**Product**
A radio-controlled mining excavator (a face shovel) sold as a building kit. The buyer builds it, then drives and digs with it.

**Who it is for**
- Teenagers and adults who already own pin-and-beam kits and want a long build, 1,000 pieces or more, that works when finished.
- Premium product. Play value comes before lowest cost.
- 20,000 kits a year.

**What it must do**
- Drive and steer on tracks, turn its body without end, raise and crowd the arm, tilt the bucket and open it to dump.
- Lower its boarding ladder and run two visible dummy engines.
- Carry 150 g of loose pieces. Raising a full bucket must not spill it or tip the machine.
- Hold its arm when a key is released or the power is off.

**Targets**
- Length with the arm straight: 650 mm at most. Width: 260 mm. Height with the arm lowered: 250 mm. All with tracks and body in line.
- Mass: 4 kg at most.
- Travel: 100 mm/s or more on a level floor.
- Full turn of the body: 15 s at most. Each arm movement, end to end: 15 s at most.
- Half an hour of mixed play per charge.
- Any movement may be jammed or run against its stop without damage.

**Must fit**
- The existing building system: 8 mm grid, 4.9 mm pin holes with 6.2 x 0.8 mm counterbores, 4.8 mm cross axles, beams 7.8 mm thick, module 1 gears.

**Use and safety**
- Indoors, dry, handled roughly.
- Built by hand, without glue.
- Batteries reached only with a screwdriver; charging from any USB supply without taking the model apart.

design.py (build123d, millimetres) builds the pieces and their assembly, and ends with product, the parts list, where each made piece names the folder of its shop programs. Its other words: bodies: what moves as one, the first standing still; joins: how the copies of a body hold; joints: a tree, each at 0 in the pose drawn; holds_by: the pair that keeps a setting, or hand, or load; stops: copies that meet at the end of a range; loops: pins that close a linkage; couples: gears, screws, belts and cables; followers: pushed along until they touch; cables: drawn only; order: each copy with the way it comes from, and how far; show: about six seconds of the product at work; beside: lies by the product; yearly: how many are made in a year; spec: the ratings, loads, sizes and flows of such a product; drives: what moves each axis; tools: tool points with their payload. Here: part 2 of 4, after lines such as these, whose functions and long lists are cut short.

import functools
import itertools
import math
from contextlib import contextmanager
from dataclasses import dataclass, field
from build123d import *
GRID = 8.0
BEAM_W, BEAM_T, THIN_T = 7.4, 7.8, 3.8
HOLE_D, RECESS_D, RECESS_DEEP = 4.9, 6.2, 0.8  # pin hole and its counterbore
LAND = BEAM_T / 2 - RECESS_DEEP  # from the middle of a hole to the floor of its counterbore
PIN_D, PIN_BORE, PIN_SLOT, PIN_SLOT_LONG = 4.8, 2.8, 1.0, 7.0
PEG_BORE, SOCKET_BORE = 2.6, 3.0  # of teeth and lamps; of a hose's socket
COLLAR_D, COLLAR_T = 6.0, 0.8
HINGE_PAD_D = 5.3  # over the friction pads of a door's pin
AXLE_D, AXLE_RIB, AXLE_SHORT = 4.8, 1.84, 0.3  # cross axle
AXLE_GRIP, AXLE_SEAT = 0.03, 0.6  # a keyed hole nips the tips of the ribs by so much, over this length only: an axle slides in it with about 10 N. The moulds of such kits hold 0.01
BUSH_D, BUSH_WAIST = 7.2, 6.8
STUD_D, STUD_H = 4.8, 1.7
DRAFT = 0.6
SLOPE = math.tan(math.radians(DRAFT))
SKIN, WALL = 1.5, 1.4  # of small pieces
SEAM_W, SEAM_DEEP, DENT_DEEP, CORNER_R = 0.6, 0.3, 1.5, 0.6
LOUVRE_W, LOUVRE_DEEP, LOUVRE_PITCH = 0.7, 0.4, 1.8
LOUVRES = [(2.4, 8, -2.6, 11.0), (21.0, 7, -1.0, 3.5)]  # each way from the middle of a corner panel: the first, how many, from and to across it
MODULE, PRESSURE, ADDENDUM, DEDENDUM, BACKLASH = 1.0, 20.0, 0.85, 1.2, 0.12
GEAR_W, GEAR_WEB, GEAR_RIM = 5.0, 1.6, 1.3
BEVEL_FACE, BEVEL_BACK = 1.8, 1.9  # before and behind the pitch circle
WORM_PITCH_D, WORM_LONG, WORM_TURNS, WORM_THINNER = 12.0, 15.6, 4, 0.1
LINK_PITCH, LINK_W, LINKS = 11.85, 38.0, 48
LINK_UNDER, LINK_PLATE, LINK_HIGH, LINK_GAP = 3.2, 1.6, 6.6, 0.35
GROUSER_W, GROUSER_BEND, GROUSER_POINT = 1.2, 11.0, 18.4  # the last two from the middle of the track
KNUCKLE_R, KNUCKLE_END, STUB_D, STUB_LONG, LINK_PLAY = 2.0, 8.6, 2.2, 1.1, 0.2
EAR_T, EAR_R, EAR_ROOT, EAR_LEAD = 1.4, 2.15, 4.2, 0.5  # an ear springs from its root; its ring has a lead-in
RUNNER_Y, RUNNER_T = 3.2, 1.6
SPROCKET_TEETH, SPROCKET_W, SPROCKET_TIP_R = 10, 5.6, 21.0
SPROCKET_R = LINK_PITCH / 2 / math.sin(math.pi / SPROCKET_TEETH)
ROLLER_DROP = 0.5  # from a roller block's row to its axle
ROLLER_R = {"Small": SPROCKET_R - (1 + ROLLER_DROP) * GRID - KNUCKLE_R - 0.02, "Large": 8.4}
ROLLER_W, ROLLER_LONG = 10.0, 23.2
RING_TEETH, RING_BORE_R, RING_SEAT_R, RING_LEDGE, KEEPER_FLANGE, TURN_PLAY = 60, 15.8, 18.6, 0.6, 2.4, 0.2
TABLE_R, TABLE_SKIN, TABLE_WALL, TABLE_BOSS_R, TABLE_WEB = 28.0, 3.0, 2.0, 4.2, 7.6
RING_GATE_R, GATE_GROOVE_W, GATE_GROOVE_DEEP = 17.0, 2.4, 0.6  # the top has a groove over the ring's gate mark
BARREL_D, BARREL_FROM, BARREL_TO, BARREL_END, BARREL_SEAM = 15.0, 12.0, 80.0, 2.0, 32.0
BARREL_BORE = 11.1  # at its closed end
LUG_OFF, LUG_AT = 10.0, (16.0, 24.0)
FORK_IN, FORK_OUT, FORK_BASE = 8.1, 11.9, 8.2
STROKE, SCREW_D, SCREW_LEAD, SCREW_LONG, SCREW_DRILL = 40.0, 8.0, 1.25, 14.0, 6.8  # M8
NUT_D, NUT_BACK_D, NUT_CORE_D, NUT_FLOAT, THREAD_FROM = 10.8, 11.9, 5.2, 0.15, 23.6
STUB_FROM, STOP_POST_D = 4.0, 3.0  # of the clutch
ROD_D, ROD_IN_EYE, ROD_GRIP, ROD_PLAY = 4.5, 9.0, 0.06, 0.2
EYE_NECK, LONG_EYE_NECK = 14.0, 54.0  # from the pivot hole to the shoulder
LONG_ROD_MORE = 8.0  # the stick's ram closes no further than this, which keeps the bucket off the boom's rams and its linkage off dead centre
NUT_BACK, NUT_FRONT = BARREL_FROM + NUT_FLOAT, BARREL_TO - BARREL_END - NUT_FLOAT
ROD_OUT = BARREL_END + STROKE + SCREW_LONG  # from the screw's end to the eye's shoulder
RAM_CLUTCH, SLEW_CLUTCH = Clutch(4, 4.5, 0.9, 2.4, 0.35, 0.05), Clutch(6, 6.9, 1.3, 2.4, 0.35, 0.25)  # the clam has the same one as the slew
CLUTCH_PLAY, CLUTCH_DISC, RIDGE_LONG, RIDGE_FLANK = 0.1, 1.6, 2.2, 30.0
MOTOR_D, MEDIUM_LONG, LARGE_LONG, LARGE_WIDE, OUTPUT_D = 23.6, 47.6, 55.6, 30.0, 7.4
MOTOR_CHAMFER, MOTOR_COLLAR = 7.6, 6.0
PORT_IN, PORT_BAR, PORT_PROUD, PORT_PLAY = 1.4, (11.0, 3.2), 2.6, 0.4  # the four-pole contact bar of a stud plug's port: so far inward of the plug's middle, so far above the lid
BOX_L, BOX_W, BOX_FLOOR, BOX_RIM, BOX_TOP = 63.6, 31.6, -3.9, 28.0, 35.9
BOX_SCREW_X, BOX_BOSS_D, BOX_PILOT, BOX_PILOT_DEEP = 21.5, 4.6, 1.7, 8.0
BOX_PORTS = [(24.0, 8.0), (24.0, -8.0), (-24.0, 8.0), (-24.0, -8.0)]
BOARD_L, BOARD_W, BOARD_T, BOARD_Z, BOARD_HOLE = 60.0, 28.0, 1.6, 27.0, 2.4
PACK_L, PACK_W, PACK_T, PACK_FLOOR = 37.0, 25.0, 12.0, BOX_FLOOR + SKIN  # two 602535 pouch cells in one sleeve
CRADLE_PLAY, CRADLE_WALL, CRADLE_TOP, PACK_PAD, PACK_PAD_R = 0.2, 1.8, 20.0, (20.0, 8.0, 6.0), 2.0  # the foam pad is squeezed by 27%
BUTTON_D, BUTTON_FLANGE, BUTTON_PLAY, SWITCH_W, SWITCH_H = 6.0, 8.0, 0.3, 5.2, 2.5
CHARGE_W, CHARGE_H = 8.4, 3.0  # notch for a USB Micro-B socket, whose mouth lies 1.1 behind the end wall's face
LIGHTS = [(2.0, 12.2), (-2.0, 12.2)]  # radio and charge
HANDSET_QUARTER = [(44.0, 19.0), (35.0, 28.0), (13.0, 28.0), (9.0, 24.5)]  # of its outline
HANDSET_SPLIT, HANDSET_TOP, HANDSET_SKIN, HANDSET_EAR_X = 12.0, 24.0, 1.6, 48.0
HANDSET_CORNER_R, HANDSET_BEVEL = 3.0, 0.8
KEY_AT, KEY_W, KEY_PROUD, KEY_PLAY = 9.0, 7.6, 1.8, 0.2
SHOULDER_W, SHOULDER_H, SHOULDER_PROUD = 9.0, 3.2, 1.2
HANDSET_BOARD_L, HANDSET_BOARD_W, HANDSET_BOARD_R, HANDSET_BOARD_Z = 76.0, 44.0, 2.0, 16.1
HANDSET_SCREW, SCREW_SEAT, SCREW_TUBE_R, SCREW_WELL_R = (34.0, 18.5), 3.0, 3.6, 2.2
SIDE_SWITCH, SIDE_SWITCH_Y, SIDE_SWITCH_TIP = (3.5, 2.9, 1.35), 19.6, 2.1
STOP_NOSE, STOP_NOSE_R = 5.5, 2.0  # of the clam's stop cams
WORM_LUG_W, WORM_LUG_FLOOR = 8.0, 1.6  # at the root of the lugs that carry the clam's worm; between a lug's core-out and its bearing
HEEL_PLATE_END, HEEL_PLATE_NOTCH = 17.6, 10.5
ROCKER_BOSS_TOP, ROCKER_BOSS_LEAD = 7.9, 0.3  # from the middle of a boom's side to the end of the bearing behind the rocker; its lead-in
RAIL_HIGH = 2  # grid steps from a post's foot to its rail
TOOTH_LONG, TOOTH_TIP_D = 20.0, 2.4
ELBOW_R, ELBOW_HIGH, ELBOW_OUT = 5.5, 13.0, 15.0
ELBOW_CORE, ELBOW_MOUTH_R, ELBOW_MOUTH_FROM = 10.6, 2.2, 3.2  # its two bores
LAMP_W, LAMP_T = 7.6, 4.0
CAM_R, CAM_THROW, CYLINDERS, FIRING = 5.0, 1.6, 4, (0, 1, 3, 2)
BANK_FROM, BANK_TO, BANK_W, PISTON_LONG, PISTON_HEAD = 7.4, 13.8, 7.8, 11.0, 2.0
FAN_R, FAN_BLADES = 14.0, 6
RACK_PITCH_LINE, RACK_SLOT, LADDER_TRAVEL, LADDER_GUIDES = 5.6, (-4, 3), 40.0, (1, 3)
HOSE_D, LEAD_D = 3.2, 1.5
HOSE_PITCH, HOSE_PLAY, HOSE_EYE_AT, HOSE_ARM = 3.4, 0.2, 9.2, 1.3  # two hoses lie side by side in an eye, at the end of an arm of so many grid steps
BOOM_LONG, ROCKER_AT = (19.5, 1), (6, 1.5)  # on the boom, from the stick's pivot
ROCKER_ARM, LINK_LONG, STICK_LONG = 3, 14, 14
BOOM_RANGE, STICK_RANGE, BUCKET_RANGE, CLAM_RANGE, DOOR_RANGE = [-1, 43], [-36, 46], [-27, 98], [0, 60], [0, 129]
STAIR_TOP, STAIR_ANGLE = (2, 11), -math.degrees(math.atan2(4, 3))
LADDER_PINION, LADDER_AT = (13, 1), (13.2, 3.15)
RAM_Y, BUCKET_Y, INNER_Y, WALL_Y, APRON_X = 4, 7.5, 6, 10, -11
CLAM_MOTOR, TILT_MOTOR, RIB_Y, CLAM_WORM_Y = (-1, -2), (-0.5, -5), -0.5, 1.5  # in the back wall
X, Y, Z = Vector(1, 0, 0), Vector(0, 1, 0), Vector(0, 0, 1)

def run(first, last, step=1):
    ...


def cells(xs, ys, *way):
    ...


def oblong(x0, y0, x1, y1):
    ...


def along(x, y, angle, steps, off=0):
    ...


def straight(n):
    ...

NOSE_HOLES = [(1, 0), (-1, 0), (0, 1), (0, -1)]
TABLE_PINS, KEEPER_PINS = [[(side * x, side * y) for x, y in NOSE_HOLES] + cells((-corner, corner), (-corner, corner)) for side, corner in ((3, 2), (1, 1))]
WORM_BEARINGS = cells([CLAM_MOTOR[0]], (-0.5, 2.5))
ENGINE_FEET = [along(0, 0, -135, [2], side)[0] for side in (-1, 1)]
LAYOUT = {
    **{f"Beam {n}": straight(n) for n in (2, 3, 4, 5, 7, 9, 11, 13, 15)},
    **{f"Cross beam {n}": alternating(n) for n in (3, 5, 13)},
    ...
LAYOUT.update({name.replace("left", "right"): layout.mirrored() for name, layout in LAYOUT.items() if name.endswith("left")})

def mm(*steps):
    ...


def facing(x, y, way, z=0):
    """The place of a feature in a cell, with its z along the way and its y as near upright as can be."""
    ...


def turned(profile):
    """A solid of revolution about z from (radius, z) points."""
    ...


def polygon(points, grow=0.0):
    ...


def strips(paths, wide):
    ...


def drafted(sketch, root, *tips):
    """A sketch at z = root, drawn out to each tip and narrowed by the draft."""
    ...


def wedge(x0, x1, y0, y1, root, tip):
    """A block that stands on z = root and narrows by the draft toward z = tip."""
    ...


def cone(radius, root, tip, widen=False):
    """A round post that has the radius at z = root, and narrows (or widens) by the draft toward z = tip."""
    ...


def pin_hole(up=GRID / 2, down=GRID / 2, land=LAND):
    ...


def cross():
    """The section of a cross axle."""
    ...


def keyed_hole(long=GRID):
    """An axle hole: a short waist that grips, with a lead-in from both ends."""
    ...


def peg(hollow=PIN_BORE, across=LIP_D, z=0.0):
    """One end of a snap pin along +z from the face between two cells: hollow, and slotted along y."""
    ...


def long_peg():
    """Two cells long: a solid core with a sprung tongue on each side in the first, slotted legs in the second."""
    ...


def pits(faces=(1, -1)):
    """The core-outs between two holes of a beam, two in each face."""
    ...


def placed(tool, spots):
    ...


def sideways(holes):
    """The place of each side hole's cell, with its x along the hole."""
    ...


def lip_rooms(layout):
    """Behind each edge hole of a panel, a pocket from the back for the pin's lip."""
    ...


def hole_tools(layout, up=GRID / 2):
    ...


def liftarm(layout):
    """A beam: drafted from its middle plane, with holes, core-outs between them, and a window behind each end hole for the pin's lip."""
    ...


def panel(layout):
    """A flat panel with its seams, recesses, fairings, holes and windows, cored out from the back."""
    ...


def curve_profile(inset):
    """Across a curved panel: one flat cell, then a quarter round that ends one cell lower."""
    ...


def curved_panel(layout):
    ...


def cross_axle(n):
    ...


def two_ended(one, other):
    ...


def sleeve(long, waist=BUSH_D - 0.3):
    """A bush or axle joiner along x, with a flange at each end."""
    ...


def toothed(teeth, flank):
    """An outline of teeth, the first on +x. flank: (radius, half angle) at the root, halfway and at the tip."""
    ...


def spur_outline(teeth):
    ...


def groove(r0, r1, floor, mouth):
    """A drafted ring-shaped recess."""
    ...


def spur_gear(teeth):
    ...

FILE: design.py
def bevel_gear(teeth, mate):
    """A straight bevel gear with its apex at the origin and its pitch circle at z = the mate's pitch radius."""
    pitch, level = MODULE * teeth / 2, MODULE * mate / 2
    slant, pitch_cone = math.hypot(pitch, level), math.atan2(pitch, level)
    base = math.asin(math.sin(pitch_cone) * math.cos(math.radians(PRESSURE)))
    involute = lambda g: math.acos(math.cos(g) / math.cos(base)) / math.sin(base) - math.acos(math.tan(base) / math.tan(g)) if g > base else 0
    half = lambda g: (math.pi * MODULE / 2 - 1.5 * BACKLASH) / (2 * pitch) + involute(pitch_cone) - involute(g)
    cones = (pitch_cone - math.atan(DEDENDUM / slant), pitch_cone, pitch_cone + math.atan(ADDENDUM / slant))
    front, back, outside = level - BEVEL_FACE, level + BEVEL_BACK, pitch + ADDENDUM * math.cos(pitch_cone)
    with BuildPart() as part:
        loft([Plane.XY.offset(z) * toothed(teeth, [(z * math.tan(g), half(g)) for g in cones]) for z in (front, back)], ruled=True)
        add(cone(outside, back, front - 1), mode=Mode.INTERSECT)
        add(Pos(0, 0, back - AXLE_SEAT / 2) * keyed_hole(), mode=Mode.SUBTRACT)
    return part.part


def roller(radius):
    with BuildPart() as part:
        add([cone(r, 0, up * long / 2) for up in (1, -1) for r, long in ((BEAM_W / 2 + 0.1, ROLLER_LONG), (radius, ROLLER_W))])
        if radius > BEAM_W / 2 + 3:
            add([groove(BEAM_W / 2 + 0.15, radius - WALL, up * GEAR_WEB / 2, up * ROLLER_W / 2) for up in (1, -1)], mode=Mode.SUBTRACT)
        add([cone(HOLE_D / 2 + 0.05, 0, up * ROLLER_LONG / 2, widen=True) for up in (1, -1)], mode=Mode.SUBTRACT)
    return part.part


def rod_eye(neck):
    """The end of an actuator: its pivot hole at the origin, its socket for the rod toward -x, as thick as the eye all the way."""
    more = round((neck - EYE_NECK) / GRID)
    last = more * GRID
    with BuildPart() as part:
        add(Pos(-last, 0, 0) * liftarm(straight(more + 1)) if more else [cone(BEAM_W / 2, 0, up * BEAM_T / 2) for up in (1, -1)])
        add(facing(0, 0, -X) * turned(oblong(0, last, BUSH_D / 2, neck)))
        add([facing(0, 0, -X) * bore((ROD_D - ROD_GRIP) / 2, neck - ROD_IN_EYE, neck), Pos(-last, 0, 0) * pin_hole()], mode=Mode.SUBTRACT)
    return part.part


def ram_rod(more):
    """Along z: a short M8 screw on a plain rod, knurled where the eye is pressed on."""
    end = ROD_OUT + more + ROD_IN_EYE - 0.2
    return turned([(0, 0), (SCREW_D / 2, 0), (SCREW_D / 2, SCREW_LONG - 0.6), (ROD_D / 2 + 0.4, SCREW_LONG), (ROD_D / 2, SCREW_LONG), (ROD_D / 2, end - 0.4), (ROD_D / 2 - 0.4, end), (0, end)])


def fingers(clutch, foot, root, tip):
    """A disc from z = foot to root, and on it a slit tube up to z = tip; one slit lies on +x."""
    outer, inner, lean = clutch.radius, clutch.radius - clutch.wall, SLOPE * (tip - root)
    with BuildPart() as part:
        add(turned([(0, foot), (outer + lean, foot), (outer + lean, root), (outer, tip), (inner, tip), (inner - lean, root), (0, root)]))
        slit = wedge(inner - 1, outer + 1, -clutch.slit / 2, clutch.slit / 2, tip, root)
        add([Rot(0, 0, 360 * k / clutch.fingers) * slit for k in range(clutch.fingers)], mode=Mode.SUBTRACT)
    return part.part


def ridged(clutch):
    """The section of the socket in which the fingers' tips lie, with a ridge in each slit."""
    crest, high = clutch.radius - clutch.bite, clutch.bite + 2 * CLUTCH_PLAY
    edge = math.asin(clutch.slit / 2 / clutch.radius)
    run_out = 1 / math.tan(math.radians(RIDGE_FLANK) - edge)
    half = clutch.slit / 2 - CLUTCH_PLAY / 2 - (clutch.radius * math.cos(edge) - crest) * run_out
    with BuildSketch() as sketch:
        Circle(clutch.radius + CLUTCH_PLAY)
        with PolarLocations(0, clutch.fingers):
            add(polygon([(crest, -half), (crest + high, -half - high * run_out), (crest + high, half + high * run_out), (crest, half)]), mode=Mode.SUBTRACT)
    return sketch.sketch


def bore(radius, floor, mouth, lead=0.3):
    """A plain hole with a lead-in at its mouth."""
    return turned([(0, floor), (radius, floor), (radius, mouth - lead), (radius + lead, mouth), (0, mouth)])


def post_head():
    """The sleeve at the top of a rail post."""
    return facing(0, RAIL_HIGH, X) * turned([(0, -BEAM_T / 2), (BEAM_W / 2, -BEAM_T / 2), (BEAM_W / 2, BEAM_T / 2), (0, BEAM_T / 2)])


def cored_disc(profile, room, layout):
    """A turntable part: cored from the back round the bosses of its pin holes, which end flush with it."""
    with BuildPart() as hollow:
        add(room)
        add(placed(cone(TABLE_BOSS_R, -BEAM_T / 2, BEAM_T, widen=True), [facing(x, y, Z) for x, y in layout.face]), mode=Mode.SUBTRACT)
    with BuildPart() as part:
        add(profile)
        add(hollow.part, mode=Mode.SUBTRACT)
        add(hole_tools(layout), mode=Mode.SUBTRACT)
    return part.part


def rounded_box(long, wide, radius, root, tip):
    with BuildPart() as part:
        with BuildSketch(Plane.XY.offset(root)):
            RectangleRounded(long, wide, radius)
        extrude(amount=tip - root, taper=DRAFT)
    return part.part


def octagon(long, wide, chamfer):
    x, y = long / 2, wide / 2
    return quartered([(x, y - chamfer), (x - chamfer, y)])


def quartered(quarter):
    """An outline that mirrors about both axes, from its corners in the first quarter."""
    half = quarter + [(-x, y) for x, y in quarter[::-1]]
    return polygon(half + [(-x, -y) for x, y in half])


def gear_motor(long, wide, lugs=False):
    """The case of a bought gear motor, its nose cell on the origin: an eight-sided nose and body with a collar between them. The large one has lugs with pin holes at nose and tail."""
    back, tail = -BEAM_T / 2, BEAM_T / 2 - long
    with BuildPart() as part:
        extrude(octagon(MOTOR_D, MOTOR_D, MOTOR_CHAMFER), amount=BEAM_T / 2, both=True)
        add(turned(oblong(0, tail, MOTOR_D / 2 - 0.2, back)))
        extrude(Plane.XY.offset(-GRID) * octagon(wide, MOTOR_D, MOTOR_CHAMFER), amount=-MOTOR_COLLAR)
        extrude(Plane.XY.offset(tail + GRID) * octagon(wide - 1, MOTOR_D - 0.2, MOTOR_CHAMFER), amount=-tail - 2 * GRID - MOTOR_COLLAR - SEAM_W)
        if lugs:
            spots = [facing(x, y, Y * y, z) for x, y in cells((-1, 1), (-1, 1)) for z in (0, (tail + BEAM_T / 2) / GRID)]
            add(placed(turned(oblong(0, -GRID, BEAM_W / 2, MOTOR_D / 2 - GRID)), spots))
            add(placed(turned(oblong(0, -GRID / 2 + 0.8, HOLE_D / 2, GRID / 2)), spots), mode=Mode.SUBTRACT)
        Cylinder(OUTPUT_D / 2 + 0.1, GRID + 0.4, mode=Mode.SUBTRACT)
        add(placed(pin_hole(), [facing(x, y, Z) for x, y in NOSE_HOLES]), mode=Mode.SUBTRACT)
    return part.part


def hose_eye(play):
    """The way of two hoses through the end of an arm, along y."""
    with BuildPart() as part:
        for way in (Y, -Y):
            extrude(facing(HOSE_EYE_AT / GRID, 0, way) * strips([[(-HOSE_PITCH / 2, 0), (HOSE_PITCH / 2, 0)]], HOSE_D + play), amount=BEAM_W / 2, taper=-DRAFT)
    return part.part


def motor_output():
    with BuildPart() as part:
        with Locations((0, 0, -0.15)):
            Cylinder(OUTPUT_D / 2, BEAM_T + 0.1)
        add(keyed_hole(GRID + 1), mode=Mode.SUBTRACT)
    return part.part


# ================================================================ Pieces
def make_beam_2():
    return liftarm(LAYOUT["Beam 2"])


def make_beam_3():
    return liftarm(LAYOUT["Beam 3"])


def make_beam_4():
    return liftarm(LAYOUT["Beam 4"])


def make_beam_5():
    return liftarm(LAYOUT["Beam 5"])


def make_beam_7():
    return liftarm(LAYOUT["Beam 7"])


def make_beam_9():
    return liftarm(LAYOUT["Beam 9"])


def make_beam_11():
    return liftarm(LAYOUT["Beam 11"])


def make_beam_13():
    return liftarm(LAYOUT["Beam 13"])


def make_beam_15():
    return liftarm(LAYOUT["Beam 15"])


def make_cross_beam_3():
    return liftarm(LAYOUT["Cross beam 3"])


def make_cross_beam_5():
    return liftarm(LAYOUT["Cross beam 5"])


def make_cross_beam_13():
    return liftarm(LAYOUT["Cross beam 13"])


def make_post_5():
    return liftarm(LAYOUT["Post 5"])


def make_post_11():
    return liftarm(LAYOUT["Post 11"])


def make_cover_3x5():
    return panel(LAYOUT["Cover 3x5"])


def make_cover_3x7():
    return panel(LAYOUT["Cover 3x7"])


def make_cover_3x9():
    return panel(LAYOUT["Cover 3x9"])


def make_cover_3x10():
    return panel(LAYOUT["Cover 3x10"])


def make_cover_3x15():
    return panel(LAYOUT["Cover 3x15"])


def make_cover_5x3():
    return panel(LAYOUT["Cover 5x3"])


def make_cover_5x7():
    return panel(LAYOUT["Cover 5x7"])


def make_panel_5x11():
    return panel(LAYOUT["Panel 5x11"])


def make_panel_3x11():
    return panel(LAYOUT["Panel 3x11"])


def make_curved_panel_11():
    return curved_panel(LAYOUT["Curved panel 11"])


def make_corner_grille():
    """A curved panel with four groups of louvres."""
    with BuildPart() as part:
        add(make_curved_panel_11())
        for first, count, y0, y1 in LOUVRES:
            with BuildSketch() as band:
                add(polygon(oblong(y0, -1, y1, GRID)))
                add(Plane.YZ.to_local_coords(curve_profile(LOUVRE_DEEP)), mode=Mode.SUBTRACT)
            louvre = Solid.extrude((Plane.YZ.offset(-LOUVRE_W / 2) * band.sketch).face(), X * LOUVRE_W)
            add([Pos(side * (first + k * LOUVRE_PITCH), 0, 0) * louvre for k in range(count) for side in (1, -1)], mode=Mode.SUBTRACT)
    return part.part


def make_curved_panel_15():
    return curved_panel(LAYOUT["Curved panel 15"])


def make_curved_panel_17():
    return curved_panel(LAYOUT["Curved panel 17"])


def make_cross_block():
    return liftarm(LAYOUT["Cross block"])


def make_bearing_block():
    return liftarm(LAYOUT["Bearing block"])


def make_hose_anchor():
    """It ties the stick's side to its beam, and its eye pinches the ends of two hoses."""
    with BuildPart() as part:
        add(liftarm(LAYOUT["Hose anchor"]))
        add(hose_eye(-HOSE_PLAY), mode=Mode.SUBTRACT)
    return part.part


def make_t_beam():
    return liftarm(LAYOUT["T beam"])


def make_shaft_bracket():
    return liftarm(LAYOUT["Shaft bracket"])


def make_foot_bracket():
    return liftarm(LAYOUT["Foot bracket"])


def make_stick_bracket():
    """A T with a three-cornered web; two hoses slide in the eye at its tip."""
    layout = LAYOUT["Stick bracket"]
    with BuildPart() as part:
        add(drafted(polygon([(0, 0)] + [mm(*end) for end in layout.keyed], BEAM_W / 2 - 0.4), 0, THIN_T / 2, -THIN_T / 2))
        add(liftarm(layout))
        add([hose_eye(HOSE_PLAY)] + hole_tools(layout), mode=Mode.SUBTRACT)
    return part.part


def make_bucket_ear():
    return liftarm(LAYOUT["Bucket ear"])


def make_seat_beam():
    return liftarm(LAYOUT["Seat beam"])


def make_roof_beam():
    return liftarm(LAYOUT["Roof beam"])


def make_chassis_front():
    return panel(LAYOUT["Chassis front"])


def make_chassis_bulkhead():
    return panel(LAYOUT["Chassis bulkhead"])


def make_chassis_deck():
    return panel(LAYOUT["Chassis deck"])


def make_track_core():
    return panel(LAYOUT["Track core"])


def make_apron():
    return panel(LAYOUT["Apron"])


def make_deck():
    return panel(LAYOUT["Deck"])


def make_tower():
    return panel(LAYOUT["Tower"])


def make_side_frame():
    return panel(LAYOUT["Side frame"])


def make_inner_wall():
    return panel(LAYOUT["Inner wall"])


def make_motor_plate():
    return panel(LAYOUT["Motor plate"])


def make_engine_bulkhead():
    return panel(LAYOUT["Engine bulkhead"])


def make_ladder_panel():
    return panel(LAYOUT["Ladder panel"])


def make_side_band():
    return panel(LAYOUT["Side band"])


def make_rear_door():
    return panel(LAYOUT["Rear door"])


def make_roof():
    return panel(LAYOUT["Roof"])


def make_hood():
    return panel(LAYOUT["Hood"])


def make_walkway():
    return panel(LAYOUT["Walkway"])


def make_cab_back():
    return panel(LAYOUT["Cab back"])


def make_landing():
    return panel(LAYOUT["Landing"])


def make_landing_bracket():
    return liftarm(LAYOUT["Landing bracket"])


@functools.cache
def make_boom_side_left():
    """A boss carries the rockers' axle right up to the inner rocker."""
    top, lead = ROCKER_BOSS_TOP, ROCKER_BOSS_LEAD
    hole = lambda z: HOLE_D / 2 + SLOPE * z
    boss = turned([(hole(LAND), LAND), (BEAM_W / 2 + SLOPE * (top - LAND), LAND), (BEAM_W / 2, top), (hole(top) + lead, top), (hole(top - lead), top - lead)])
    with BuildPart() as part:
        add(panel(LAYOUT["Boom side left"]))
        add(facing(*ROCKER_AT, Z) * boss)
    return part.part


@functools.cache
def make_stick_side_left():
    return panel(LAYOUT["Stick side left"])


@functools.cache
def make_bucket_side_left():
    return panel(LAYOUT["Bucket side left"])


def worm_bores(out=GRID):
    """The bearings of the clam's worm behind the bucket's rib, each with the way it opens."""
    return [(way, facing(x, y, way, RIB_Y - CLAM_WORM_Y) * cone(HOLE_D / 2, -GRID / 2, out, widen=True)) for (x, y), way in zip(WORM_BEARINGS, (-Y, Y))]


def make_bucket_rib():
    """Two lugs on its back, cored from its face, carry the clam's worm and take its thrust."""
    half, axis = WORM_LUG_W / 2, GRID * (RIB_Y - CLAM_WORM_Y)
    lugs = [facing(x, y, Z) for x, y in WORM_BEARINGS]
    with BuildPart() as part:
        add(panel(LAYOUT["Bucket rib"]))
        add([at * wedge(-half, half, -half, half, 0, tip) for at in lugs for tip in (BEAM_T / 2, axis - half)])
        add(placed(cone(HOLE_D / 2, BEAM_T / 2, axis + HOLE_D / 2 + WORM_LUG_FLOOR), lugs) + [tool for _, tool in worm_bores()], mode=Mode.SUBTRACT)
    return part.part


def make_back_wall():
    return panel(LAYOUT["Back wall"])


def make_spill_guard():
    return panel(LAYOUT["Spill guard"])


@functools.cache
def make_clam_side_left():
    return panel(LAYOUT["Clam side left"])


def make_clam_floor():
    return panel(LAYOUT["Clam floor"])


def make_clam_lip():
    return panel(LAYOUT["Clam lip"])


def make_boom_side_right():
    return mirror(make_boom_side_left(), Plane.XZ)


def make_stick_side_right():
    return mirror(make_stick_side_left(), Plane.XZ)


def make_bucket_side_right():
    return mirror(make_bucket_side_left(), Plane.XZ)


def make_clam_side_right():
    return mirror(make_clam_side_left(), Plane.XZ)


def make_axle_2():
    return cross_axle(2)


def make_axle_3():
    return cross_axle(3)


def make_axle_4():
    return cross_axle(4)


def make_axle_5():
    return cross_axle(5)


def make_axle_6():
    return cross_axle(6)


def make_axle_7():
    return cross_axle(7)


def make_axle_9():
    return cross_axle(9)


def make_axle_10():
    return cross_axle(10)


def make_axle_10_steel():
    """The rockers' axle: one of acetal would yield if the bucket's teeth stick."""
    return cross_axle(10)


def make_axle_11():
    return cross_axle(11)


def make_axle_12():
    return cross_axle(12)


def make_axle_13():
    return cross_axle(13)


def make_axle_16():
    return cross_axle(16)


def make_axle_17():
    return cross_axle(17)


def make_pin():
    return two_ended(peg(), peg())


def make_long_pin():
    return two_ended(peg(), long_peg())


def make_hinge_pin():
    """Its legs stay sprung inside both holes, and their friction keeps a door where it is set."""
    end = peg(across=HINGE_PAD_D, z=-RECESS_DEEP)
    return two_ended(end, end)


def make_hose_socket():
    """Half a pin; its bore grips the end of a hose."""
    with BuildPart() as part:
        add(facing(0.5, 0, -X) * peg(hollow=SOCKET_BORE))
    return part.part


def make_bush():
    return sleeve(GRID, BUSH_WAIST)


def make_half_bush():
    return sleeve(GRID / 2, BUSH_WAIST)


def make_joiner_2():
    return sleeve(2 * GRID)


def make_joiner_3():
    return sleeve(3 * GRID)


def make_gear_8():
    return spur_gear(8)


def make_gear_12():
    return spur_gear(12)


def make_gear_16():
    return spur_gear(16)


def make_gear_20():
    return spur_gear(20)


def make_gear_24():
    return spur_gear(24)


def make_clutch_gear_20():
    """It turns freely on its axle; the clutch hub's fingers lie between the ridges of its trough."""
    floor = GEAR_WEB - GEAR_W / 2
    with BuildPart() as part:
        extrude(spur_outline(20), amount=GEAR_W / 2, both=True)
        extrude(Plane.XY.offset(floor) * ridged(SLEW_CLUTCH), amount=GEAR_W, taper=-DRAFT, mode=Mode.SUBTRACT)
        add([cone(BUSH_D / 2 + 0.4, floor, up * BEAM_T / 2) for up in (1, -1)])
        add([cone(HOLE_D / 2, 0, up * BEAM_T / 2, widen=True) for up in (1, -1)], mode=Mode.SUBTRACT)
    return part.part


def make_clutch_hub():
    """A bush on a disc; its fingers reach on into the next cell."""
    root = CLUTCH_DISC - BEAM_T / 2
    with BuildPart() as part:
        add([fingers(SLEW_CLUTCH, -BEAM_T / 2, root, GRID + GEAR_W / 2 - GEAR_WEB - 0.3), cone(BUSH_D / 2, root, BEAM_T / 2)])
        add(keyed_hole(), mode=Mode.SUBTRACT)
    return part.part


def make_mitre_gear_12():
    return bevel_gear(12, 12)


def make_bevel_pinion_12():
    return bevel_gear(12, 20)


def make_bevel_gear_20():
    return bevel_gear(20, 12)


def make_worm():
    """One right-hand start along x that ends square at both ends; at x = 0 its crest lies on +y."""
    lead, pitch_r, slope = math.pi * MODULE, WORM_PITCH_D / 2, math.tan(math.radians(PRESSURE))
    root, start = pitch_r - DEDENDUM, -WORM_TURNS * lead / 2
    half = lambda r: lead / 4 - WORM_THINNER / 2 - (r - pitch_r) * slope
    with BuildPart() as turn:
        with BuildLine() as path:
            Helix(lead, lead, pitch_r)
        with BuildSketch(Plane.XZ):
            add(polygon([(r, side * half(r)) for r, side in ((root - 0.3, -1), (pitch_r + ADDENDUM, -1), (pitch_r + ADDENDUM, 1), (root - 0.3, 1))]))
        sweep(path=path.wire(), is_frenet=True)
    with BuildPart() as part:
        Cylinder(root, WORM_LONG, rotation=(0, 90, 0))
        add([facing(0, 0, X) * Pos(0, 0, start + k * lead) * turn.part for k in range(WORM_TURNS)])
        add(facing(0, 0, X) * keyed_hole(2 * GRID), mode=Mode.SUBTRACT)
    return part.part


def link_plate():
    """The tread plate of a link in plan: notched over the hinge at each end."""
    x0, x1, y, deep, ear = LINK_GAP, LINK_PITCH - LINK_GAP, LINK_W / 2, KNUCKLE_R + 0.3, KNUCKLE_END + EAR_T + 2 * LINK_PLAY
    half = [(LINK_PITCH - deep, ear), (x1, ear), (x1, y), (x0, y), (x0, ear), (deep, ear)]
    return polygon(half + [(x, -y) for x, y in half[::-1]])


def make_track_link():
    """Its knuckle lies on the y axis with a stub at each end. Its ears crank out from the knuckle, stand free of the plate, and spring over the stubs of the next link."""
    top, near, flat = LINK_UNDER + LINK_PLATE, KNUCKLE_R + 0.3, KNUCKLE_R - 0.01
    inner, outer, stub_end = KNUCKLE_END + LINK_PLAY, KNUCKLE_END + LINK_PLAY + EAR_T, KNUCKLE_END + STUB_LONG
    stub = [(KNUCKLE_R, KNUCKLE_END), (STUB_D / 2, KNUCKLE_END), (STUB_D / 2, stub_end - 0.4), (STUB_D / 2 - 0.4, stub_end), (0, stub_end)]
    runner = [(0, -flat), (LINK_PITCH - near - 0.3, -flat), (LINK_PITCH - near - 0.3, LINK_UNDER), (near, LINK_UNDER), (near, flat), (0, flat)]
    crank = [(0, KNUCKLE_END - EAR_T), (EAR_ROOT - 1, KNUCKLE_END - EAR_T), (EAR_ROOT, inner - 0.6), (EAR_ROOT, outer), (EAR_ROOT - 0.6, outer), (near + 0.1, KNUCKLE_END), (0, KNUCKLE_END)]
    arm = [(EAR_ROOT, -flat), (LINK_PITCH - 1.4, -0.8), (LINK_PITCH - 1.4, 0.8), (EAR_ROOT, flat)]
    hole = (STUB_D + LINK_PLAY) / 2
    pointed = lambda x, y: polygon([(x, -GROUSER_BEND), (x, GROUSER_BEND), (0, y), (-x, GROUSER_BEND), (-x, -GROUSER_BEND), (0, -y)])
    ring = turned([(hole, inner), (EAR_R - EAR_LEAD, inner), (EAR_R, inner + EAR_LEAD), (EAR_R, outer), (hole, outer)])
    with BuildPart() as part:
        for side in (1, -1):
            extrude(Plane.XY.offset(-flat) * polygon([(x, side * y) for x, y in crank]), amount=flat + LINK_UNDER)
        extrude(Plane.XZ * polygon(oblong(0, flat, near, LINK_UNDER)), amount=LINK_W / 2, both=True, mode=Mode.SUBTRACT)
        extrude(Plane.XY.offset(LINK_UNDER) * link_plate(), amount=LINK_PLATE)
        add(facing(0, 0, Y) * turned([(r, -z) for r, z in stub[::-1]] + stub))
        for side in (1, -1):
            extrude(Plane.XZ.offset(side * (RUNNER_Y + RUNNER_T / 2)) * polygon(runner), amount=RUNNER_T / 2, both=True)
            extrude(Plane.XZ.offset(side * (inner + outer) / 2) * polygon(arm), amount=EAR_T / 2, both=True)
            add(Pos(LINK_PITCH, 0, 0) * facing(0, 0, Y * side) * ring)
        with BuildSketch(Plane.XY.offset(top)):  # grousers: a pointed frame round the pin holes, and a bar at each corner
            with Locations((LINK_PITCH / 2, 0)):
                add(pointed(LINK_PITCH / 2 - near - 0.2, GROUSER_POINT))
                add(pointed(LINK_PITCH / 2 - near - 0.2 - GROUSER_W, GROUSER_POINT - 2 * GROUSER_W), mode=Mode.SUBTRACT)
                with GridLocations(LINK_PITCH - 2 * LINK_GAP - GROUSER_W, GROUSER_BEND + LINK_W / 2, 2, 2):
                    Rectangle(GROUSER_W, LINK_W / 2 - GROUSER_BEND)
        extrude(amount=LINK_HIGH - top)
        add([Pos(LINK_PITCH / 2, side * GRID, 0) * cone(HOLE_D / 2, LINK_UNDER, LINK_HIGH, widen=True) for side in (1, -1)], mode=Mode.SUBTRACT)
    return part.part


def make_sprocket():
    """A seat for a knuckle lies on +x."""
    seat = KNUCKLE_R + 0.15
    with BuildPart() as part:
        with BuildSketch():
            Circle(SPROCKET_TIP_R)
            with PolarLocations(SPROCKET_R, SPROCKET_TEETH):
                Circle(seat, mode=Mode.SUBTRACT)
                add(polygon([(-0.9, -seat + 0.25), (3, -seat - 1.6), (3, seat + 1.6), (-0.9, seat - 0.25)]), mode=Mode.SUBTRACT)
        extrude(amount=SPROCKET_W / 2, both=True)
        add([groove(BUSH_D / 2, SPROCKET_R - seat - WALL, up * GEAR_WEB / 2, up * SPROCKET_W / 2) for up in (1, -1)], mode=Mode.SUBTRACT)
        with PolarLocations(SPROCKET_R - 0.9, SPROCKET_TEETH, 180 / SPROCKET_TEETH):  # cored teeth
            add([cone(1.3, 0, up * SPROCKET_W / 2, widen=True) for up in (1, -1)], mode=Mode.SUBTRACT)
        add([cone(BUSH_D / 2 + 0.1, 0, up * BEAM_T / 2) for up in (1, -1)])
        with PolarLocations(10, 6):
            add(turned(oblong(0, -GEAR_WEB / 2, 3, GEAR_WEB / 2)), mode=Mode.SUBTRACT)
        add(keyed_hole(), mode=Mode.SUBTRACT)
    return part.part


def make_small_roller():
    return roller(ROLLER_R["Small"])


def make_large_roller():
    return roller(ROLLER_R["Large"])

def make_roller_block():
    with BuildPart() as part:
        extrude(polygon(oblong(-GRID - BEAM_W / 2, -BEAM_T / 2, GRID + BEAM_W / 2, BEAM_T / 2)), amount=BEAM_W / 2, both=True, taper=DRAFT)
        add([facing(0, ROLLER_DROP, Z) * cone(BEAM_W / 2, 0, up * BEAM_T / 2) for up in (1, -1)])
        add([wedge(-3.4, 3.4, -2.6, 0.2, up * GRID / 2, up * GEAR_WEB / 2) for up in (1, -1)], mode=Mode.SUBTRACT)
        add(hole_tools(LAYOUT["Roller block"]), mode=Mode.SUBTRACT)
    return part.part


def make_turntable_ring():
    half, outer = BEAM_T / 2, MODULE * RING_TEETH / 2 - DEDENDUM - 0.3
    with BuildPart() as blank:
        extrude(spur_outline(RING_TEETH), amount=GEAR_W / 2, both=True)
        add([cone(outer, 0, up * half) for up in (1, -1)])
        add([cone(RING_BORE_R, RING_LEDGE, half, widen=True), cone(RING_SEAT_R, RING_LEDGE, -half, widen=True)], mode=Mode.SUBTRACT)
    return cored_disc(blank.part, groove(RING_SEAT_R + TABLE_WALL, outer - TABLE_WALL, half - TABLE_SKIN, -half), LAYOUT["Turntable ring"])


def make_turntable_keeper():
    half, neck, flange, top = BEAM_T / 2, RING_BORE_R - TURN_PLAY, RING_SEAT_R - TURN_PLAY, RING_LEDGE - TURN_PLAY
    profile = turned([(0, -half), (neck - 0.1, -half), (neck, top - KEEPER_FLANGE), (flange - 0.05, top - KEEPER_FLANGE), (flange, 0), (flange, top), (neck, top), (neck - 0.05, half), (0, half)])
    return cored_disc(profile, cone(neck - TABLE_WALL, -half, half - TABLE_SKIN), LAYOUT["Turntable keeper"])


def make_turntable_top():
    half = BEAM_T / 2
    profile = turned([(0, -half), (TABLE_R - 0.05, -half), (TABLE_R, 0), (TABLE_R - 0.05, half), (0, half)])
    with BuildPart() as room:
        add(cone(TABLE_R - TABLE_WALL, -half, half - TABLE_SKIN))
        with PolarLocations(GRID, 4):  # webs join the inner bosses to each other, and the outer ones to the rim
            add(wedge(-TABLE_WEB / 2, TABLE_WEB / 2, -GRID, GRID, half, -half), mode=Mode.SUBTRACT)
        with PolarLocations(TABLE_R, len(TABLE_PINS)):
            add(wedge(-GRID / 2 - 1, 0, -TABLE_WEB / 2, TABLE_WEB / 2, half, -half), mode=Mode.SUBTRACT)
    with BuildPart() as part:
        add(cored_disc(profile, room.part, LAYOUT["Turntable top"]))
        add(groove(RING_GATE_R - GATE_GROOVE_W / 2, RING_GATE_R + GATE_GROOVE_W / 2, half - GATE_GROOVE_DEEP, half), mode=Mode.SUBTRACT)
    return part.part


def make_rocker():
    """A thin T with a lobe round each end of its bar."""
    arm = ROCKER_ARM * GRID
    with BuildPart() as part:
        extrude(strips([[(-arm, 0), (arm, 0)], [(0, 0), (0, -arm)]], BEAM_W), amount=THIN_T / 2, both=True)
        with BuildSketch():
            with Locations((-2 * GRID, 0), (2 * GRID, 0)):
                Ellipse(12.4, 7.6)
        extrude(amount=THIN_T / 2, both=True)
        for up in (1, -1):
            with BuildSketch(Plane.XY.offset(up * THIN_T / 2)):
                with Locations((-2 * GRID, 0), (2 * GRID, 0)):
                    Ellipse(11.2, 6.4)
                    Rectangle(4 * GRID, BEAM_W, mode=Mode.SUBTRACT)
            extrude(amount=-up * 1.2, mode=Mode.SUBTRACT)
        layout = LAYOUT["Rocker"]
        add(placed(pin_hole(THIN_T / 2, THIN_T / 2, THIN_T / 2 - RECESS_DEEP), [facing(x, y, Z) for x, y in layout.face]) + placed(keyed_hole(GRID / 2), [facing(x, y, Z) for x, y in layout.keyed]), mode=Mode.SUBTRACT)
    return part.part


def make_ladder_rack():
    """Its teeth are the steps. The slot runs on two guide axles and ends the travel; a gap faces the pinion as it is raised."""
    pitch, end = math.pi * MODULE, 6 * GRID + BEAM_W / 2
    gap = GRID * Vector(LADDER_PINION[0] - LADDER_AT[0], LADDER_PINION[1] - LADDER_AT[1]).dot(Vector(*along(0, 0, STAIR_ANGLE, [1])[0]))
    root, tip, slope = -RACK_PITCH_LINE + DEDENDUM, -RACK_PITCH_LINE - ADDENDUM, math.tan(math.radians(PRESSURE))
    thick = lambda y: pitch / 4 - BACKLASH + (y + RACK_PITCH_LINE) * slope
    middles = [gap + (k + 0.5) * pitch for k in range(-16, 9)]
    teeth = [(x + side * thick(y), y) for x in middles for side, y in ((-1, root), (-1, tip), (1, tip), (1, root))]
    with BuildPart() as part:
        outline = [(-end, -BEAM_W / 2), (teeth[0][0] - 1, -BEAM_W / 2), *teeth, (teeth[-1][0] + 1, -BEAM_W / 2), (end, -BEAM_W / 2), (end, BEAM_W / 2), (-end, BEAM_W / 2)]
        add(drafted(polygon(outline), 0, BEAM_T / 2, -BEAM_T / 2))
        for up in (1, -1):
            extrude(strips([[(GRID * x, 0) for x in RACK_SLOT]], HOLE_D + 0.1), amount=up * BEAM_T / 2, taper=-DRAFT, mode=Mode.SUBTRACT)
        add(hole_tools(LAYOUT["Ladder rack"]) + placed(pits(), [facing(x, 0, Z) for x in (-4.5, 3.5, 4.5)]), mode=Mode.SUBTRACT)
    return part.part


def make_stair_steps():
    """A beam with a step on each half cell, level when the stair stands at its slope."""
    c, s = math.cos(math.radians(STAIR_ANGLE)), -math.sin(math.radians(STAIR_ANGLE))
    edge, going = BEAM_W / 2 - 0.3, GRID / 2
    steps = [p for x in run(0, 10 * GRID - going, going) for p in ((x, edge), (x + going * c * c, edge + going * c * s))]
    with BuildPart() as part:
        add(liftarm(LAYOUT["Stair steps"]))
        add(drafted(polygon([(0, edge - 0.2), *steps, (10 * GRID, edge), (10 * GRID, edge - 0.2)]), 0, BEAM_T / 2 - 1, 1 - BEAM_T / 2))
    return part.part


def make_heel_plate():
    """A thin plate under the back wall, with a rail at each side. Between the rails it stops short of the rams' feet and the heel's gear."""
    under, top, wide, rail = -BEAM_T / 2 - SKIN - 0.1, -BEAM_T / 2 - 0.1, GRID * BUCKET_Y + BEAM_W / 2 + 0.4, GRID * (BUCKET_Y - 1)
    half = [(-2 * GRID - BEAM_W / 2, wide), (HEEL_PLATE_END, wide), (HEEL_PLATE_END, rail), (HEEL_PLATE_NOTCH, rail)]
    with BuildPart() as part:
        add(drafted(polygon(half + [(x, -y) for x, y in half[::-1]]), top, under))
        for y in (-BUCKET_Y, BUCKET_Y):
            extrude(Plane.XY.offset(top) * strips([[mm(-1, y), mm(1, y)]], BEAM_W + 0.1), amount=BEAM_T + 0.1, taper=DRAFT)
            add(facing(0, y, Z) * wedge(-3.6, 3.6, -2.4, 2.4, GRID / 2, top), mode=Mode.SUBTRACT)
        add(placed(pin_hole(down=GRID), [facing(x, y, Z) for x, y in LAYOUT["Heel plate"].face]), mode=Mode.SUBTRACT)
    return part.part


def make_rail_post():
    high = RAIL_HIGH * GRID
    with BuildPart() as part:
        add([cone(BEAM_W / 2, 0, up * BEAM_T / 2) for up in (1, -1)] + [post_head()])
        add(facing(0, 0, Y) * turned([(0, LAND + 0.1), (1.7, LAND + 0.1), (BUSH_D / 2 - 0.2, 4.6), (BUSH_D / 2 - 0.2, high - 1), (0, high - 1)]))
        add([wedge(-1.1, 1.1, 4.6, high - 3.8, up * GRID / 2, 0) for up in (1, -1)] + [pin_hole(), facing(0, RAIL_HIGH, X) * keyed_hole()], mode=Mode.SUBTRACT)
    return part.part


def make_plug_post():
    high = RAIL_HIGH * GRID
    with BuildPart() as part:
        add([post_head(), facing(0, 0.5, -Y) * peg()])
        add(facing(0, 0, Y) * turned([(PIN_BORE / 2, GRID / 2), (BUSH_D / 2 - 0.2, GRID / 2), (BUSH_D / 2 - 0.2, high - 1), (0, high - 1), (0, high - 3.8), (PIN_BORE / 2, high - 3.8)]))
        add(facing(0, RAIL_HIGH, X) * keyed_hole(), mode=Mode.SUBTRACT)
    return part.part


def make_slim_pillar():
    half = 1.5 * GRID
    with BuildPart() as part:
        extrude(Plane.YZ * cross(), amount=half - 0.5, both=True)
        for way in (X, -X):
            add([facing(0, 0, way) * turned([(0, half - 1.2), (COLLAR_D / 2, half - 1.2), (COLLAR_D / 2, half), (0, half)]), facing(1.5 * way.X, 0, way) * peg()])
    return part.part


def make_tube_pillar():
    half = 1.5 * GRID
    with BuildPart() as part:
        add(facing(0, 0, X) * turned([(PIN_BORE / 2, -half), (BUSH_D / 2, -half), (BUSH_D / 2, half), (PIN_BORE / 2, half), (PIN_BORE / 2 - 2 * SLOPE * half, 0)]))
        add([facing(1.5 * way.X, 0, way) * peg() for way in (X, -X)])
    return part.part


def make_tooth():
    root, tip = GRID / 2, GRID / 2 + TOOTH_LONG
    with BuildPart() as part:
        add(facing(0, 0, X) * turned([(PEG_BORE / 2, root), (BUSH_D / 2, root), (BUSH_D / 2 - 0.3, root + 6), (TOOTH_TIP_D / 2, tip - 0.6), (TOOTH_TIP_D / 2 - 0.5, tip), (0, tip), (0, tip - 5), (0.9, tip - 5)]))
        add(facing(0.5, 0, -X) * peg(hollow=PEG_BORE))
    return part.part


def make_lamp():
    with BuildPart() as part:
        add([wedge(GRID / 2 - 0.1, GRID / 2 + LAMP_T, -LAMP_W / 2, LAMP_W / 2, 0, up * LAMP_W / 2) for up in (1, -1)])
        add(facing(0, 0, X) * cone(PEG_BORE / 2, GRID / 2 - 0.1, GRID / 2 + LAMP_T - SKIN), mode=Mode.SUBTRACT)
        add(facing(0.5, 0, -X) * peg(hollow=PEG_BORE))
    return part.part


def make_exhaust():
    """An elbow: up along x from its peg, then out along y."""
    with BuildPart() as part:
        with BuildLine() as path:
            FilletPolyline((GRID / 2, 0), (ELBOW_HIGH, 0), (ELBOW_HIGH, ELBOW_OUT), radius=ELBOW_R)
        with BuildSketch(Plane.YZ.offset(GRID / 2)):
            Circle(BUSH_D / 2)
        sweep(path=path.wire())
        add(facing(0, 0, X) * cone(PIN_BORE / 2, GRID / 2, ELBOW_CORE), mode=Mode.SUBTRACT)
        add(Pos(ELBOW_HIGH, 0, 0) * facing(0, 0, Y) * cone(ELBOW_MOUTH_R, ELBOW_OUT, ELBOW_MOUTH_FROM), mode=Mode.SUBTRACT)
        add(facing(0.5, 0, -X) * peg())
    return part.part


def make_actuator_barrel():
    """Along x from the foot pivot, open toward it, with the lug for the foot's two axles on +y."""
    end, r = BARREL_TO - BARREL_END, BARREL_D / 2
    seam = [(r, BARREL_SEAM - SEAM_W / 2), (r - SEAM_DEEP, BARREL_SEAM), (r, BARREL_SEAM + SEAM_W / 2)]
    with BuildPart() as part:
        add(facing(0, 0, X) * turned([(0, BARREL_FROM), (r, BARREL_FROM), *seam, (r, BARREL_TO - 0.5), (r - 0.5, BARREL_TO), (0, BARREL_TO)]))
        add([wedge(BARREL_FROM + 1, BARREL_FROM + 9, y - 0.5, y + 0.5, up * (r + 1), up * (r - 0.6 - y * y / BARREL_D)) for y in (-3, -1, 1, 3) for up in (1, -1)], mode=Mode.SUBTRACT)  # grip flutes
        lug = [(LUG_AT[0], r - 2), (LUG_AT[1], r - 2), (LUG_AT[1], LUG_OFF), (LUG_AT[0], LUG_OFF)]
        extrude(polygon(lug, BEAM_W / 2), amount=BEAM_T / 2, both=True, taper=DRAFT)
        add([Pos(x, LUG_OFF, 0) * cone(HOLE_D / 2, 0, up * GRID, widen=True) for x in LUG_AT for up in (1, -1)], mode=Mode.SUBTRACT)
        add([facing(0, 0, X) * tool for tool in (cone(BARREL_BORE / 2, end, BARREL_FROM, widen=True), bore((ROD_D + ROD_PLAY) / 2, end, BARREL_TO))], mode=Mode.SUBTRACT)
    return part.part


def foot_holes():
    """The foot's side holes, each with the way it opens: the pivot in the fork, and the keyed holes in the cheeks."""
    keyed = Pos(0, 0, (BEAM_T + AXLE_SEAT) / 2) * keyed_hole(GRID + 1).split(Plane.XY.offset(-AXLE_SEAT / 2))
    tools = [((0, 0, 0), cone(HOLE_D / 2, FORK_IN - 1, FORK_OUT + 1, widen=True))] + [((LUG_OFF, 0, z), keyed) for z in LUG_AT]
    return [(way, Pos(at) * facing(0, 0, way) * tool) for way in (Y, -Y) for at, tool in tools]


def make_actuator_foot():
    """Along z from the foot pivot: a fork round the mitre gears, the nut's thrust bearing, and two cheeks for the barrel's lug."""
    middle, r = (FORK_BASE + BARREL_FROM) / 2, BEAM_W / 2
    plan = [(-r - 0.2, -FORK_OUT - 0.2), (r + 0.2, -FORK_OUT - 0.2), (GRID - 1, -GRID - 0.2), (LUG_OFF + r + 0.2, -GRID - 0.2), (LUG_OFF + r + 0.2, GRID + 0.2), (GRID - 1, GRID + 0.2), (r + 0.2, FORK_OUT + 0.2), (-r - 0.2, FORK_OUT + 0.2), (-BARREL_D / 2, 4), (-BARREL_D / 2, -4)]
    with BuildPart() as part:
        extrude(Plane.XY.offset(FORK_BASE) * polygon([(x, math.copysign(min(abs(y), FORK_OUT), y)) for x, y in plan]), amount=BARREL_FROM - FORK_BASE)
        for side in (1, -1):
            add(wedge(-r - 0.1, r + 0.1, side * FORK_IN, side * FORK_OUT, middle, -r))
            add(wedge(LUG_OFF - r + 0.3, LUG_OFF + r + 0.1, side * (BEAM_T / 2 + 0.1), side * GRID, middle, LUG_AT[1] + r))
        with BuildSketch(Plane.XZ):  # round ends
            with Locations((0, -r), (LUG_OFF, LUG_AT[1] + r)):
                Rectangle(3 * r, 2 * r)
            with Locations((0, 0), (LUG_OFF, LUG_AT[1])):
                Circle(r + 0.05, mode=Mode.SUBTRACT)
        extrude(amount=2 * GRID, both=True, mode=Mode.SUBTRACT)
        add([tool for _, tool in foot_holes()], mode=Mode.SUBTRACT)
        with Locations((0, 0, middle)):
            Cylinder(HOLE_D / 2 + 0.05, BARREL_FROM - FORK_BASE, mode=Mode.SUBTRACT)
    return part.part


def make_actuator_nut():
    """A long nut along x that turns in the barrel and bears on the foot. Tapped M8 from the front; the clutch's fingers drive the ridges in its back end."""
    ridges, step = THREAD_FROM - RIDGE_LONG, THREAD_FROM + 1
    with BuildPart() as part:
        add(facing(0, 0, X) * turned([(SCREW_D / 2, NUT_BACK), (NUT_BACK_D / 2, NUT_BACK), (NUT_BACK_D / 2, step), (NUT_D / 2, step + 2), (NUT_D / 2, NUT_FRONT), (SCREW_D / 2, NUT_FRONT)]))
        add(facing(0, 0, X) * cone(RAM_CLUTCH.radius + CLUTCH_PLAY + 0.02, ridges, NUT_BACK, widen=True), mode=Mode.SUBTRACT)
        extrude(Plane.YZ.offset(ridges) * ridged(RAM_CLUTCH), amount=RIDGE_LONG, mode=Mode.SUBTRACT)
    return part.part


def make_actuator_clutch():
    """Along z from the foot pivot: a stub for the mitre gear, a journal in the foot, the fingers, and a post on which the screw stops."""
    root, journal = NUT_BACK + CLUTCH_DISC, FORK_BASE - 0.2
    with BuildPart() as part:
        extrude(Plane.XY.offset(STUB_FROM) * cross(), amount=journal - STUB_FROM)
        add([cone(AXLE_D / 2 + 0.01, journal, NUT_BACK, widen=True), fingers(RAM_CLUTCH, NUT_BACK, root, THREAD_FROM - 0.3), cone(STOP_POST_D / 2, root, BARREL_TO - ROD_OUT)])
    return part.part


def make_actuator_rod():
    return ram_rod(0)


def make_long_rod():
    return ram_rod(LONG_ROD_MORE)


def make_rod_eye():
    return rod_eye(EYE_NECK)


def make_long_eye():
    return rod_eye(LONG_EYE_NECK)


def cylinder_bores():
    return [(way, facing(0, 0, way, z + 1) * cone(HOLE_D / 2 + 0.03, BANK_FROM - 0.5, 4 * GRID, widen=True)) for way in (X, Y) for z in range(CYLINDERS)]


def make_engine_block():
    """A V of two banks, along +x and +y, on an end wall; the crank runs along z."""
    end, w = (CYLINDERS + 0.5) * GRID, BANK_W / 2
    feet = [mm(*foot) for foot in ENGINE_FEET]
    with BuildPart() as part:
        extrude(polygon([(BANK_TO - 1, 1 - w), (BANK_TO - 1, w - 1), (w - 1, BANK_TO - 1), (1 - w, BANK_TO - 1), *feet], 1.5), amount=1, both=True)
        add([wedge(BANK_FROM, BANK_TO, -w, w, 0.5, end), wedge(-w, w, BANK_FROM, BANK_TO, 0.5, end)])
        add(Rot(0, 0, 45) * wedge(BANK_FROM + 1.2, BANK_FROM + 3.4, -4.6, 4.6, 0.5, end))
        add([Pos(*foot) * cone(BEAM_W / 2, 0, up * BEAM_T / 2) for foot in feet for up in (1, -1)])
        Cylinder(BUSH_D / 2 + 0.4, GRID, mode=Mode.SUBTRACT)
        add(hole_tools(LAYOUT["Engine block"]), mode=Mode.SUBTRACT)
        add([tool for _, tool in cylinder_bores()], mode=Mode.SUBTRACT)
    return part.part


def make_cam():
    with BuildPart() as part:
        add([Pos(CAM_THROW, 0, 0) * cone(CAM_R, 0, up * BEAM_T / 2) for up in (1, -1)])
        add([wedge(3.6, 5.2, -1.6, 1.6, up * GRID / 2, up * GEAR_WEB / 2) for up in (1, -1)] + [keyed_hole()], mode=Mode.SUBTRACT)
    return part.part


def make_stop_cam():
    """A bush with a nose. When the clam is open, the nose's flank lies on a round end one cell along x."""
    flank = math.degrees(math.acos((BUSH_D / 2 - STOP_NOSE_R) / STOP_NOSE))
    nose = Rot(0, 0, CLAM_RANGE[1] + flank - math.degrees(math.acos((BEAM_W + BUSH_D) / 2 / GRID)))
    with BuildSketch() as sketch:
        with BuildLine():
            hub_a, hub_b = (along(0, 0, side * flank, [BUSH_D / 2])[0] for side in (1, -1))
            nose_a, nose_b = (along(STOP_NOSE, 0, side * flank, [STOP_NOSE_R])[0] for side in (1, -1))
            ThreePointArc(hub_a, (-BUSH_D / 2, 0), hub_b)
            Line(hub_b, nose_b)
            ThreePointArc(nose_b, (STOP_NOSE + STOP_NOSE_R, 0), nose_a)
            Line(nose_a, hub_a)
        make_face()
    with BuildPart() as part:
        add(drafted(nose * sketch.sketch, 0, BEAM_T / 2, -BEAM_T / 2))
        add([nose * Pos(STOP_NOSE - 0.4, 0, 0) * cone(1, up * GRID / 2, up * GEAR_WEB / 2) for up in (1, -1)] + [keyed_hole()], mode=Mode.SUBTRACT)
    return part.part


def make_piston():
    with BuildPart() as part:
        extrude(Plane.YZ * cross(), amount=PISTON_LONG)
        with BuildSketch(Plane.YZ.offset(PISTON_LONG)):
            Circle(BUSH_D / 2)
        extrude(amount=PISTON_HEAD)
    return part.part


def make_fan():
    blade = [(-2.6, 0), (-2.6, -0.5), (-1.6, -1.5), (2.6, -0.4), (2.6, 0), (2.6, 0.5), (1.6, 1.5), (-2.6, 0.4)]
    with BuildPart() as part:
        add([cone(BUSH_D / 2 + 1, 0, up * GEAR_W / 2) for up in (1, -1)])
        add([Rot(0, 0, 360 * k / FAN_BLADES) * Solid.extrude((Plane.YZ.offset(3.6) * polygon(blade)).face(), X * (FAN_R - 3.6)) for k in range(FAN_BLADES)])
        add(keyed_hole(), mode=Mode.SUBTRACT)
    return part.part


def make_receiver_tub():
    """The lower shell of a battery-receiver box: blind pin holes in its sides, a cradle for the pack, and two bosses for the board and the lid."""
    layout, low = LAYOUT["Receiver tub"], PACK_FLOOR - 1
    x, y = (size / 2 + CRADLE_PLAY + SLOPE * (CRADLE_TOP - PACK_FLOOR) for size in (PACK_L, PACK_T))
    with BuildPart() as room:
        add(rounded_box(BOX_L - 2 * SKIN, BOX_W - 2 * SKIN, 0.6, BOX_RIM, PACK_FLOOR))
        add([at * wedge(-LAND - 2.2, GRID / 2, -GRID / 2 - 0.1, GRID / 2 + 0.1, low, GRID / 2) for at in sideways(layout.edge)], mode=Mode.SUBTRACT)
        add(wedge(-x - CRADLE_WALL, x + CRADLE_WALL, -y - CRADLE_WALL, y + CRADLE_WALL, low, CRADLE_TOP), mode=Mode.SUBTRACT)
        add([Pos(s * BOX_SCREW_X, 0, 0) * cone(BOX_BOSS_D / 2, BOARD_Z, low, widen=True) for s in (1, -1)], mode=Mode.SUBTRACT)
        add(wedge(-x, x, -y, y, CRADLE_TOP, PACK_FLOOR))
    with BuildPart() as part:
        add(rounded_box(BOX_L, BOX_W, 2, BOX_RIM, BOX_FLOOR))
        add(room.part, mode=Mode.SUBTRACT)
        add(hole_tools(layout) + lip_rooms(layout), mode=Mode.SUBTRACT)
        for s in (1, -1):
            add([Pos(s * BOX_SCREW_X, 0, 0) * tool for tool in (bore(BOX_PILOT / 2, BOARD_Z - BOX_PILOT_DEEP, BOARD_Z), cone(1.4, BOX_FLOOR, BOARD_Z - BOX_PILOT_DEEP - 1.5))], mode=Mode.SUBTRACT)
    return part.part


def make_receiver_lid():
    """Four ports, each a window for its contact bar beside two studs; the button in the middle; a notch in the end for the charging socket."""
    under, board = BOX_TOP - SKIN, BOARD_Z + BOARD_T
    with BuildPart() as part:
        add(rounded_box(BOX_L, BOX_W, 2, BOX_RIM, BOX_TOP))
        add(rounded_box(BOX_L - 2 * SKIN, BOX_W - 2 * SKIN, 0.6, BOX_RIM, under), mode=Mode.SUBTRACT)
        for s in (1, -1):
            add(Pos(s * BOX_SCREW_X, 0, 0) * cone(3.2, board, under, widen=True))
            add([Pos(s * BOX_SCREW_X, 0, 0) * tool for tool in (cone(2.2, board + 2, BOX_TOP, widen=True), cone(1.2, board + 2, board, widen=True))], mode=Mode.SUBTRACT)
        with Locations([(x + dx, y + dy, BOX_TOP) for x, y in BOX_PORTS for dx in (-GRID / 2, GRID / 2) for dy in [math.copysign(GRID / 2, y)]]):
            Cylinder(STUD_D / 2, STUD_H, align=(Align.CENTER, Align.CENTER, Align.MIN))
        with Locations([(x, y - math.copysign(PORT_IN, y), BOX_TOP) for x, y in BOX_PORTS]):
            Box(*(size + PORT_PLAY for size in PORT_BAR), 2 * SKIN, mode=Mode.SUBTRACT)
        with Locations((0, 0, BOX_TOP)):
            Cylinder(BUTTON_D / 2 + 0.15, 2 * SKIN, mode=Mode.SUBTRACT)
        with Locations([(*light, BOX_TOP) for light in LIGHTS]):
            Cylinder(1, 2 * SKIN, mode=Mode.SUBTRACT)
        add(wedge(-BOX_L / 2 - 1, 2 - BOX_L / 2, -CHARGE_W / 2, CHARGE_W / 2, BOX_RIM, board + CHARGE_H), mode=Mode.SUBTRACT)
    return part.part


def make_receiver_button():
    low, under = BOARD_Z + BOARD_T + SWITCH_H, BOX_TOP - SKIN - BUTTON_PLAY
    return turned([(0, low), (1.5, low), (1.55, under - 1), (BUTTON_FLANGE / 2, under - 1), (BUTTON_FLANGE / 2, under), (BUTTON_D / 2, under), (BUTTON_D / 2 - 0.05, BOX_TOP + 0.6), (0, BOX_TOP + 0.6)])


def make_receiver_board():
    with BuildPart() as part:
        with BuildSketch():
            RectangleRounded(BOARD_L, BOARD_W, 1)
            with Locations((BOX_SCREW_X, 0), (-BOX_SCREW_X, 0)):
                Circle(BOARD_HOLE / 2, mode=Mode.SUBTRACT)
        extrude(amount=BOARD_T)
    return part.part


def make_pack_pad():
    """Self-adhesive foam between the pack and the board, drawn free."""
    with BuildPart() as part:
        with BuildSketch():
            RectangleRounded(*PACK_PAD[:2], PACK_PAD_R)
        extrude(amount=PACK_PAD[2])
    return part.part


# ---------------------------------------------------------------- Handset
HANDSET_SCREWS = cells(*((-v, v) for v in HANDSET_SCREW))
HANDSET_BOARD_TOP, HANDSET_CEILING = HANDSET_BOARD_Z + BOARD_T, HANDSET_TOP - HANDSET_SKIN
SHOULDER_Z, SHOULDER_Y = HANDSET_BOARD_TOP + KEY_PLAY + SHOULDER_H / 2, HANDSET_QUARTER[1][1]
SHOULDER_FLANGE_AT = SHOULDER_Y - HANDSET_SKIN - KEY_PLAY - SIDE_SWITCH_Y - SIDE_SWITCH_TIP


def handset_body(inset, tip):
    """The handset's outline, so much smaller, from the split to z = tip."""
    split_plane = Plane((0, 0, HANDSET_SPLIT), z_dir=Z * (tip - HANDSET_SPLIT))
    with BuildPart() as part:
        with BuildSketch(Plane.XY.offset(HANDSET_SPLIT)) as sketch:
            add(quartered(HANDSET_QUARTER))
            fillet(sketch.vertices(), HANDSET_CORNER_R)
            if inset:
                offset(amount=-inset)
        extrude(amount=tip - HANDSET_SPLIT)
        draft(part.faces().filter_by(Plane.XY, reverse=True), split_plane, DRAFT)
    return part.part


def key_outline(grow=0.0):
    """A D, with its round side toward +x."""
    half = KEY_W / 2 + grow
    with BuildSketch() as sketch:
        Circle(half)
        Rectangle(half, 2 * half, align=(Align.MAX, Align.CENTER))
    return sketch.sketch
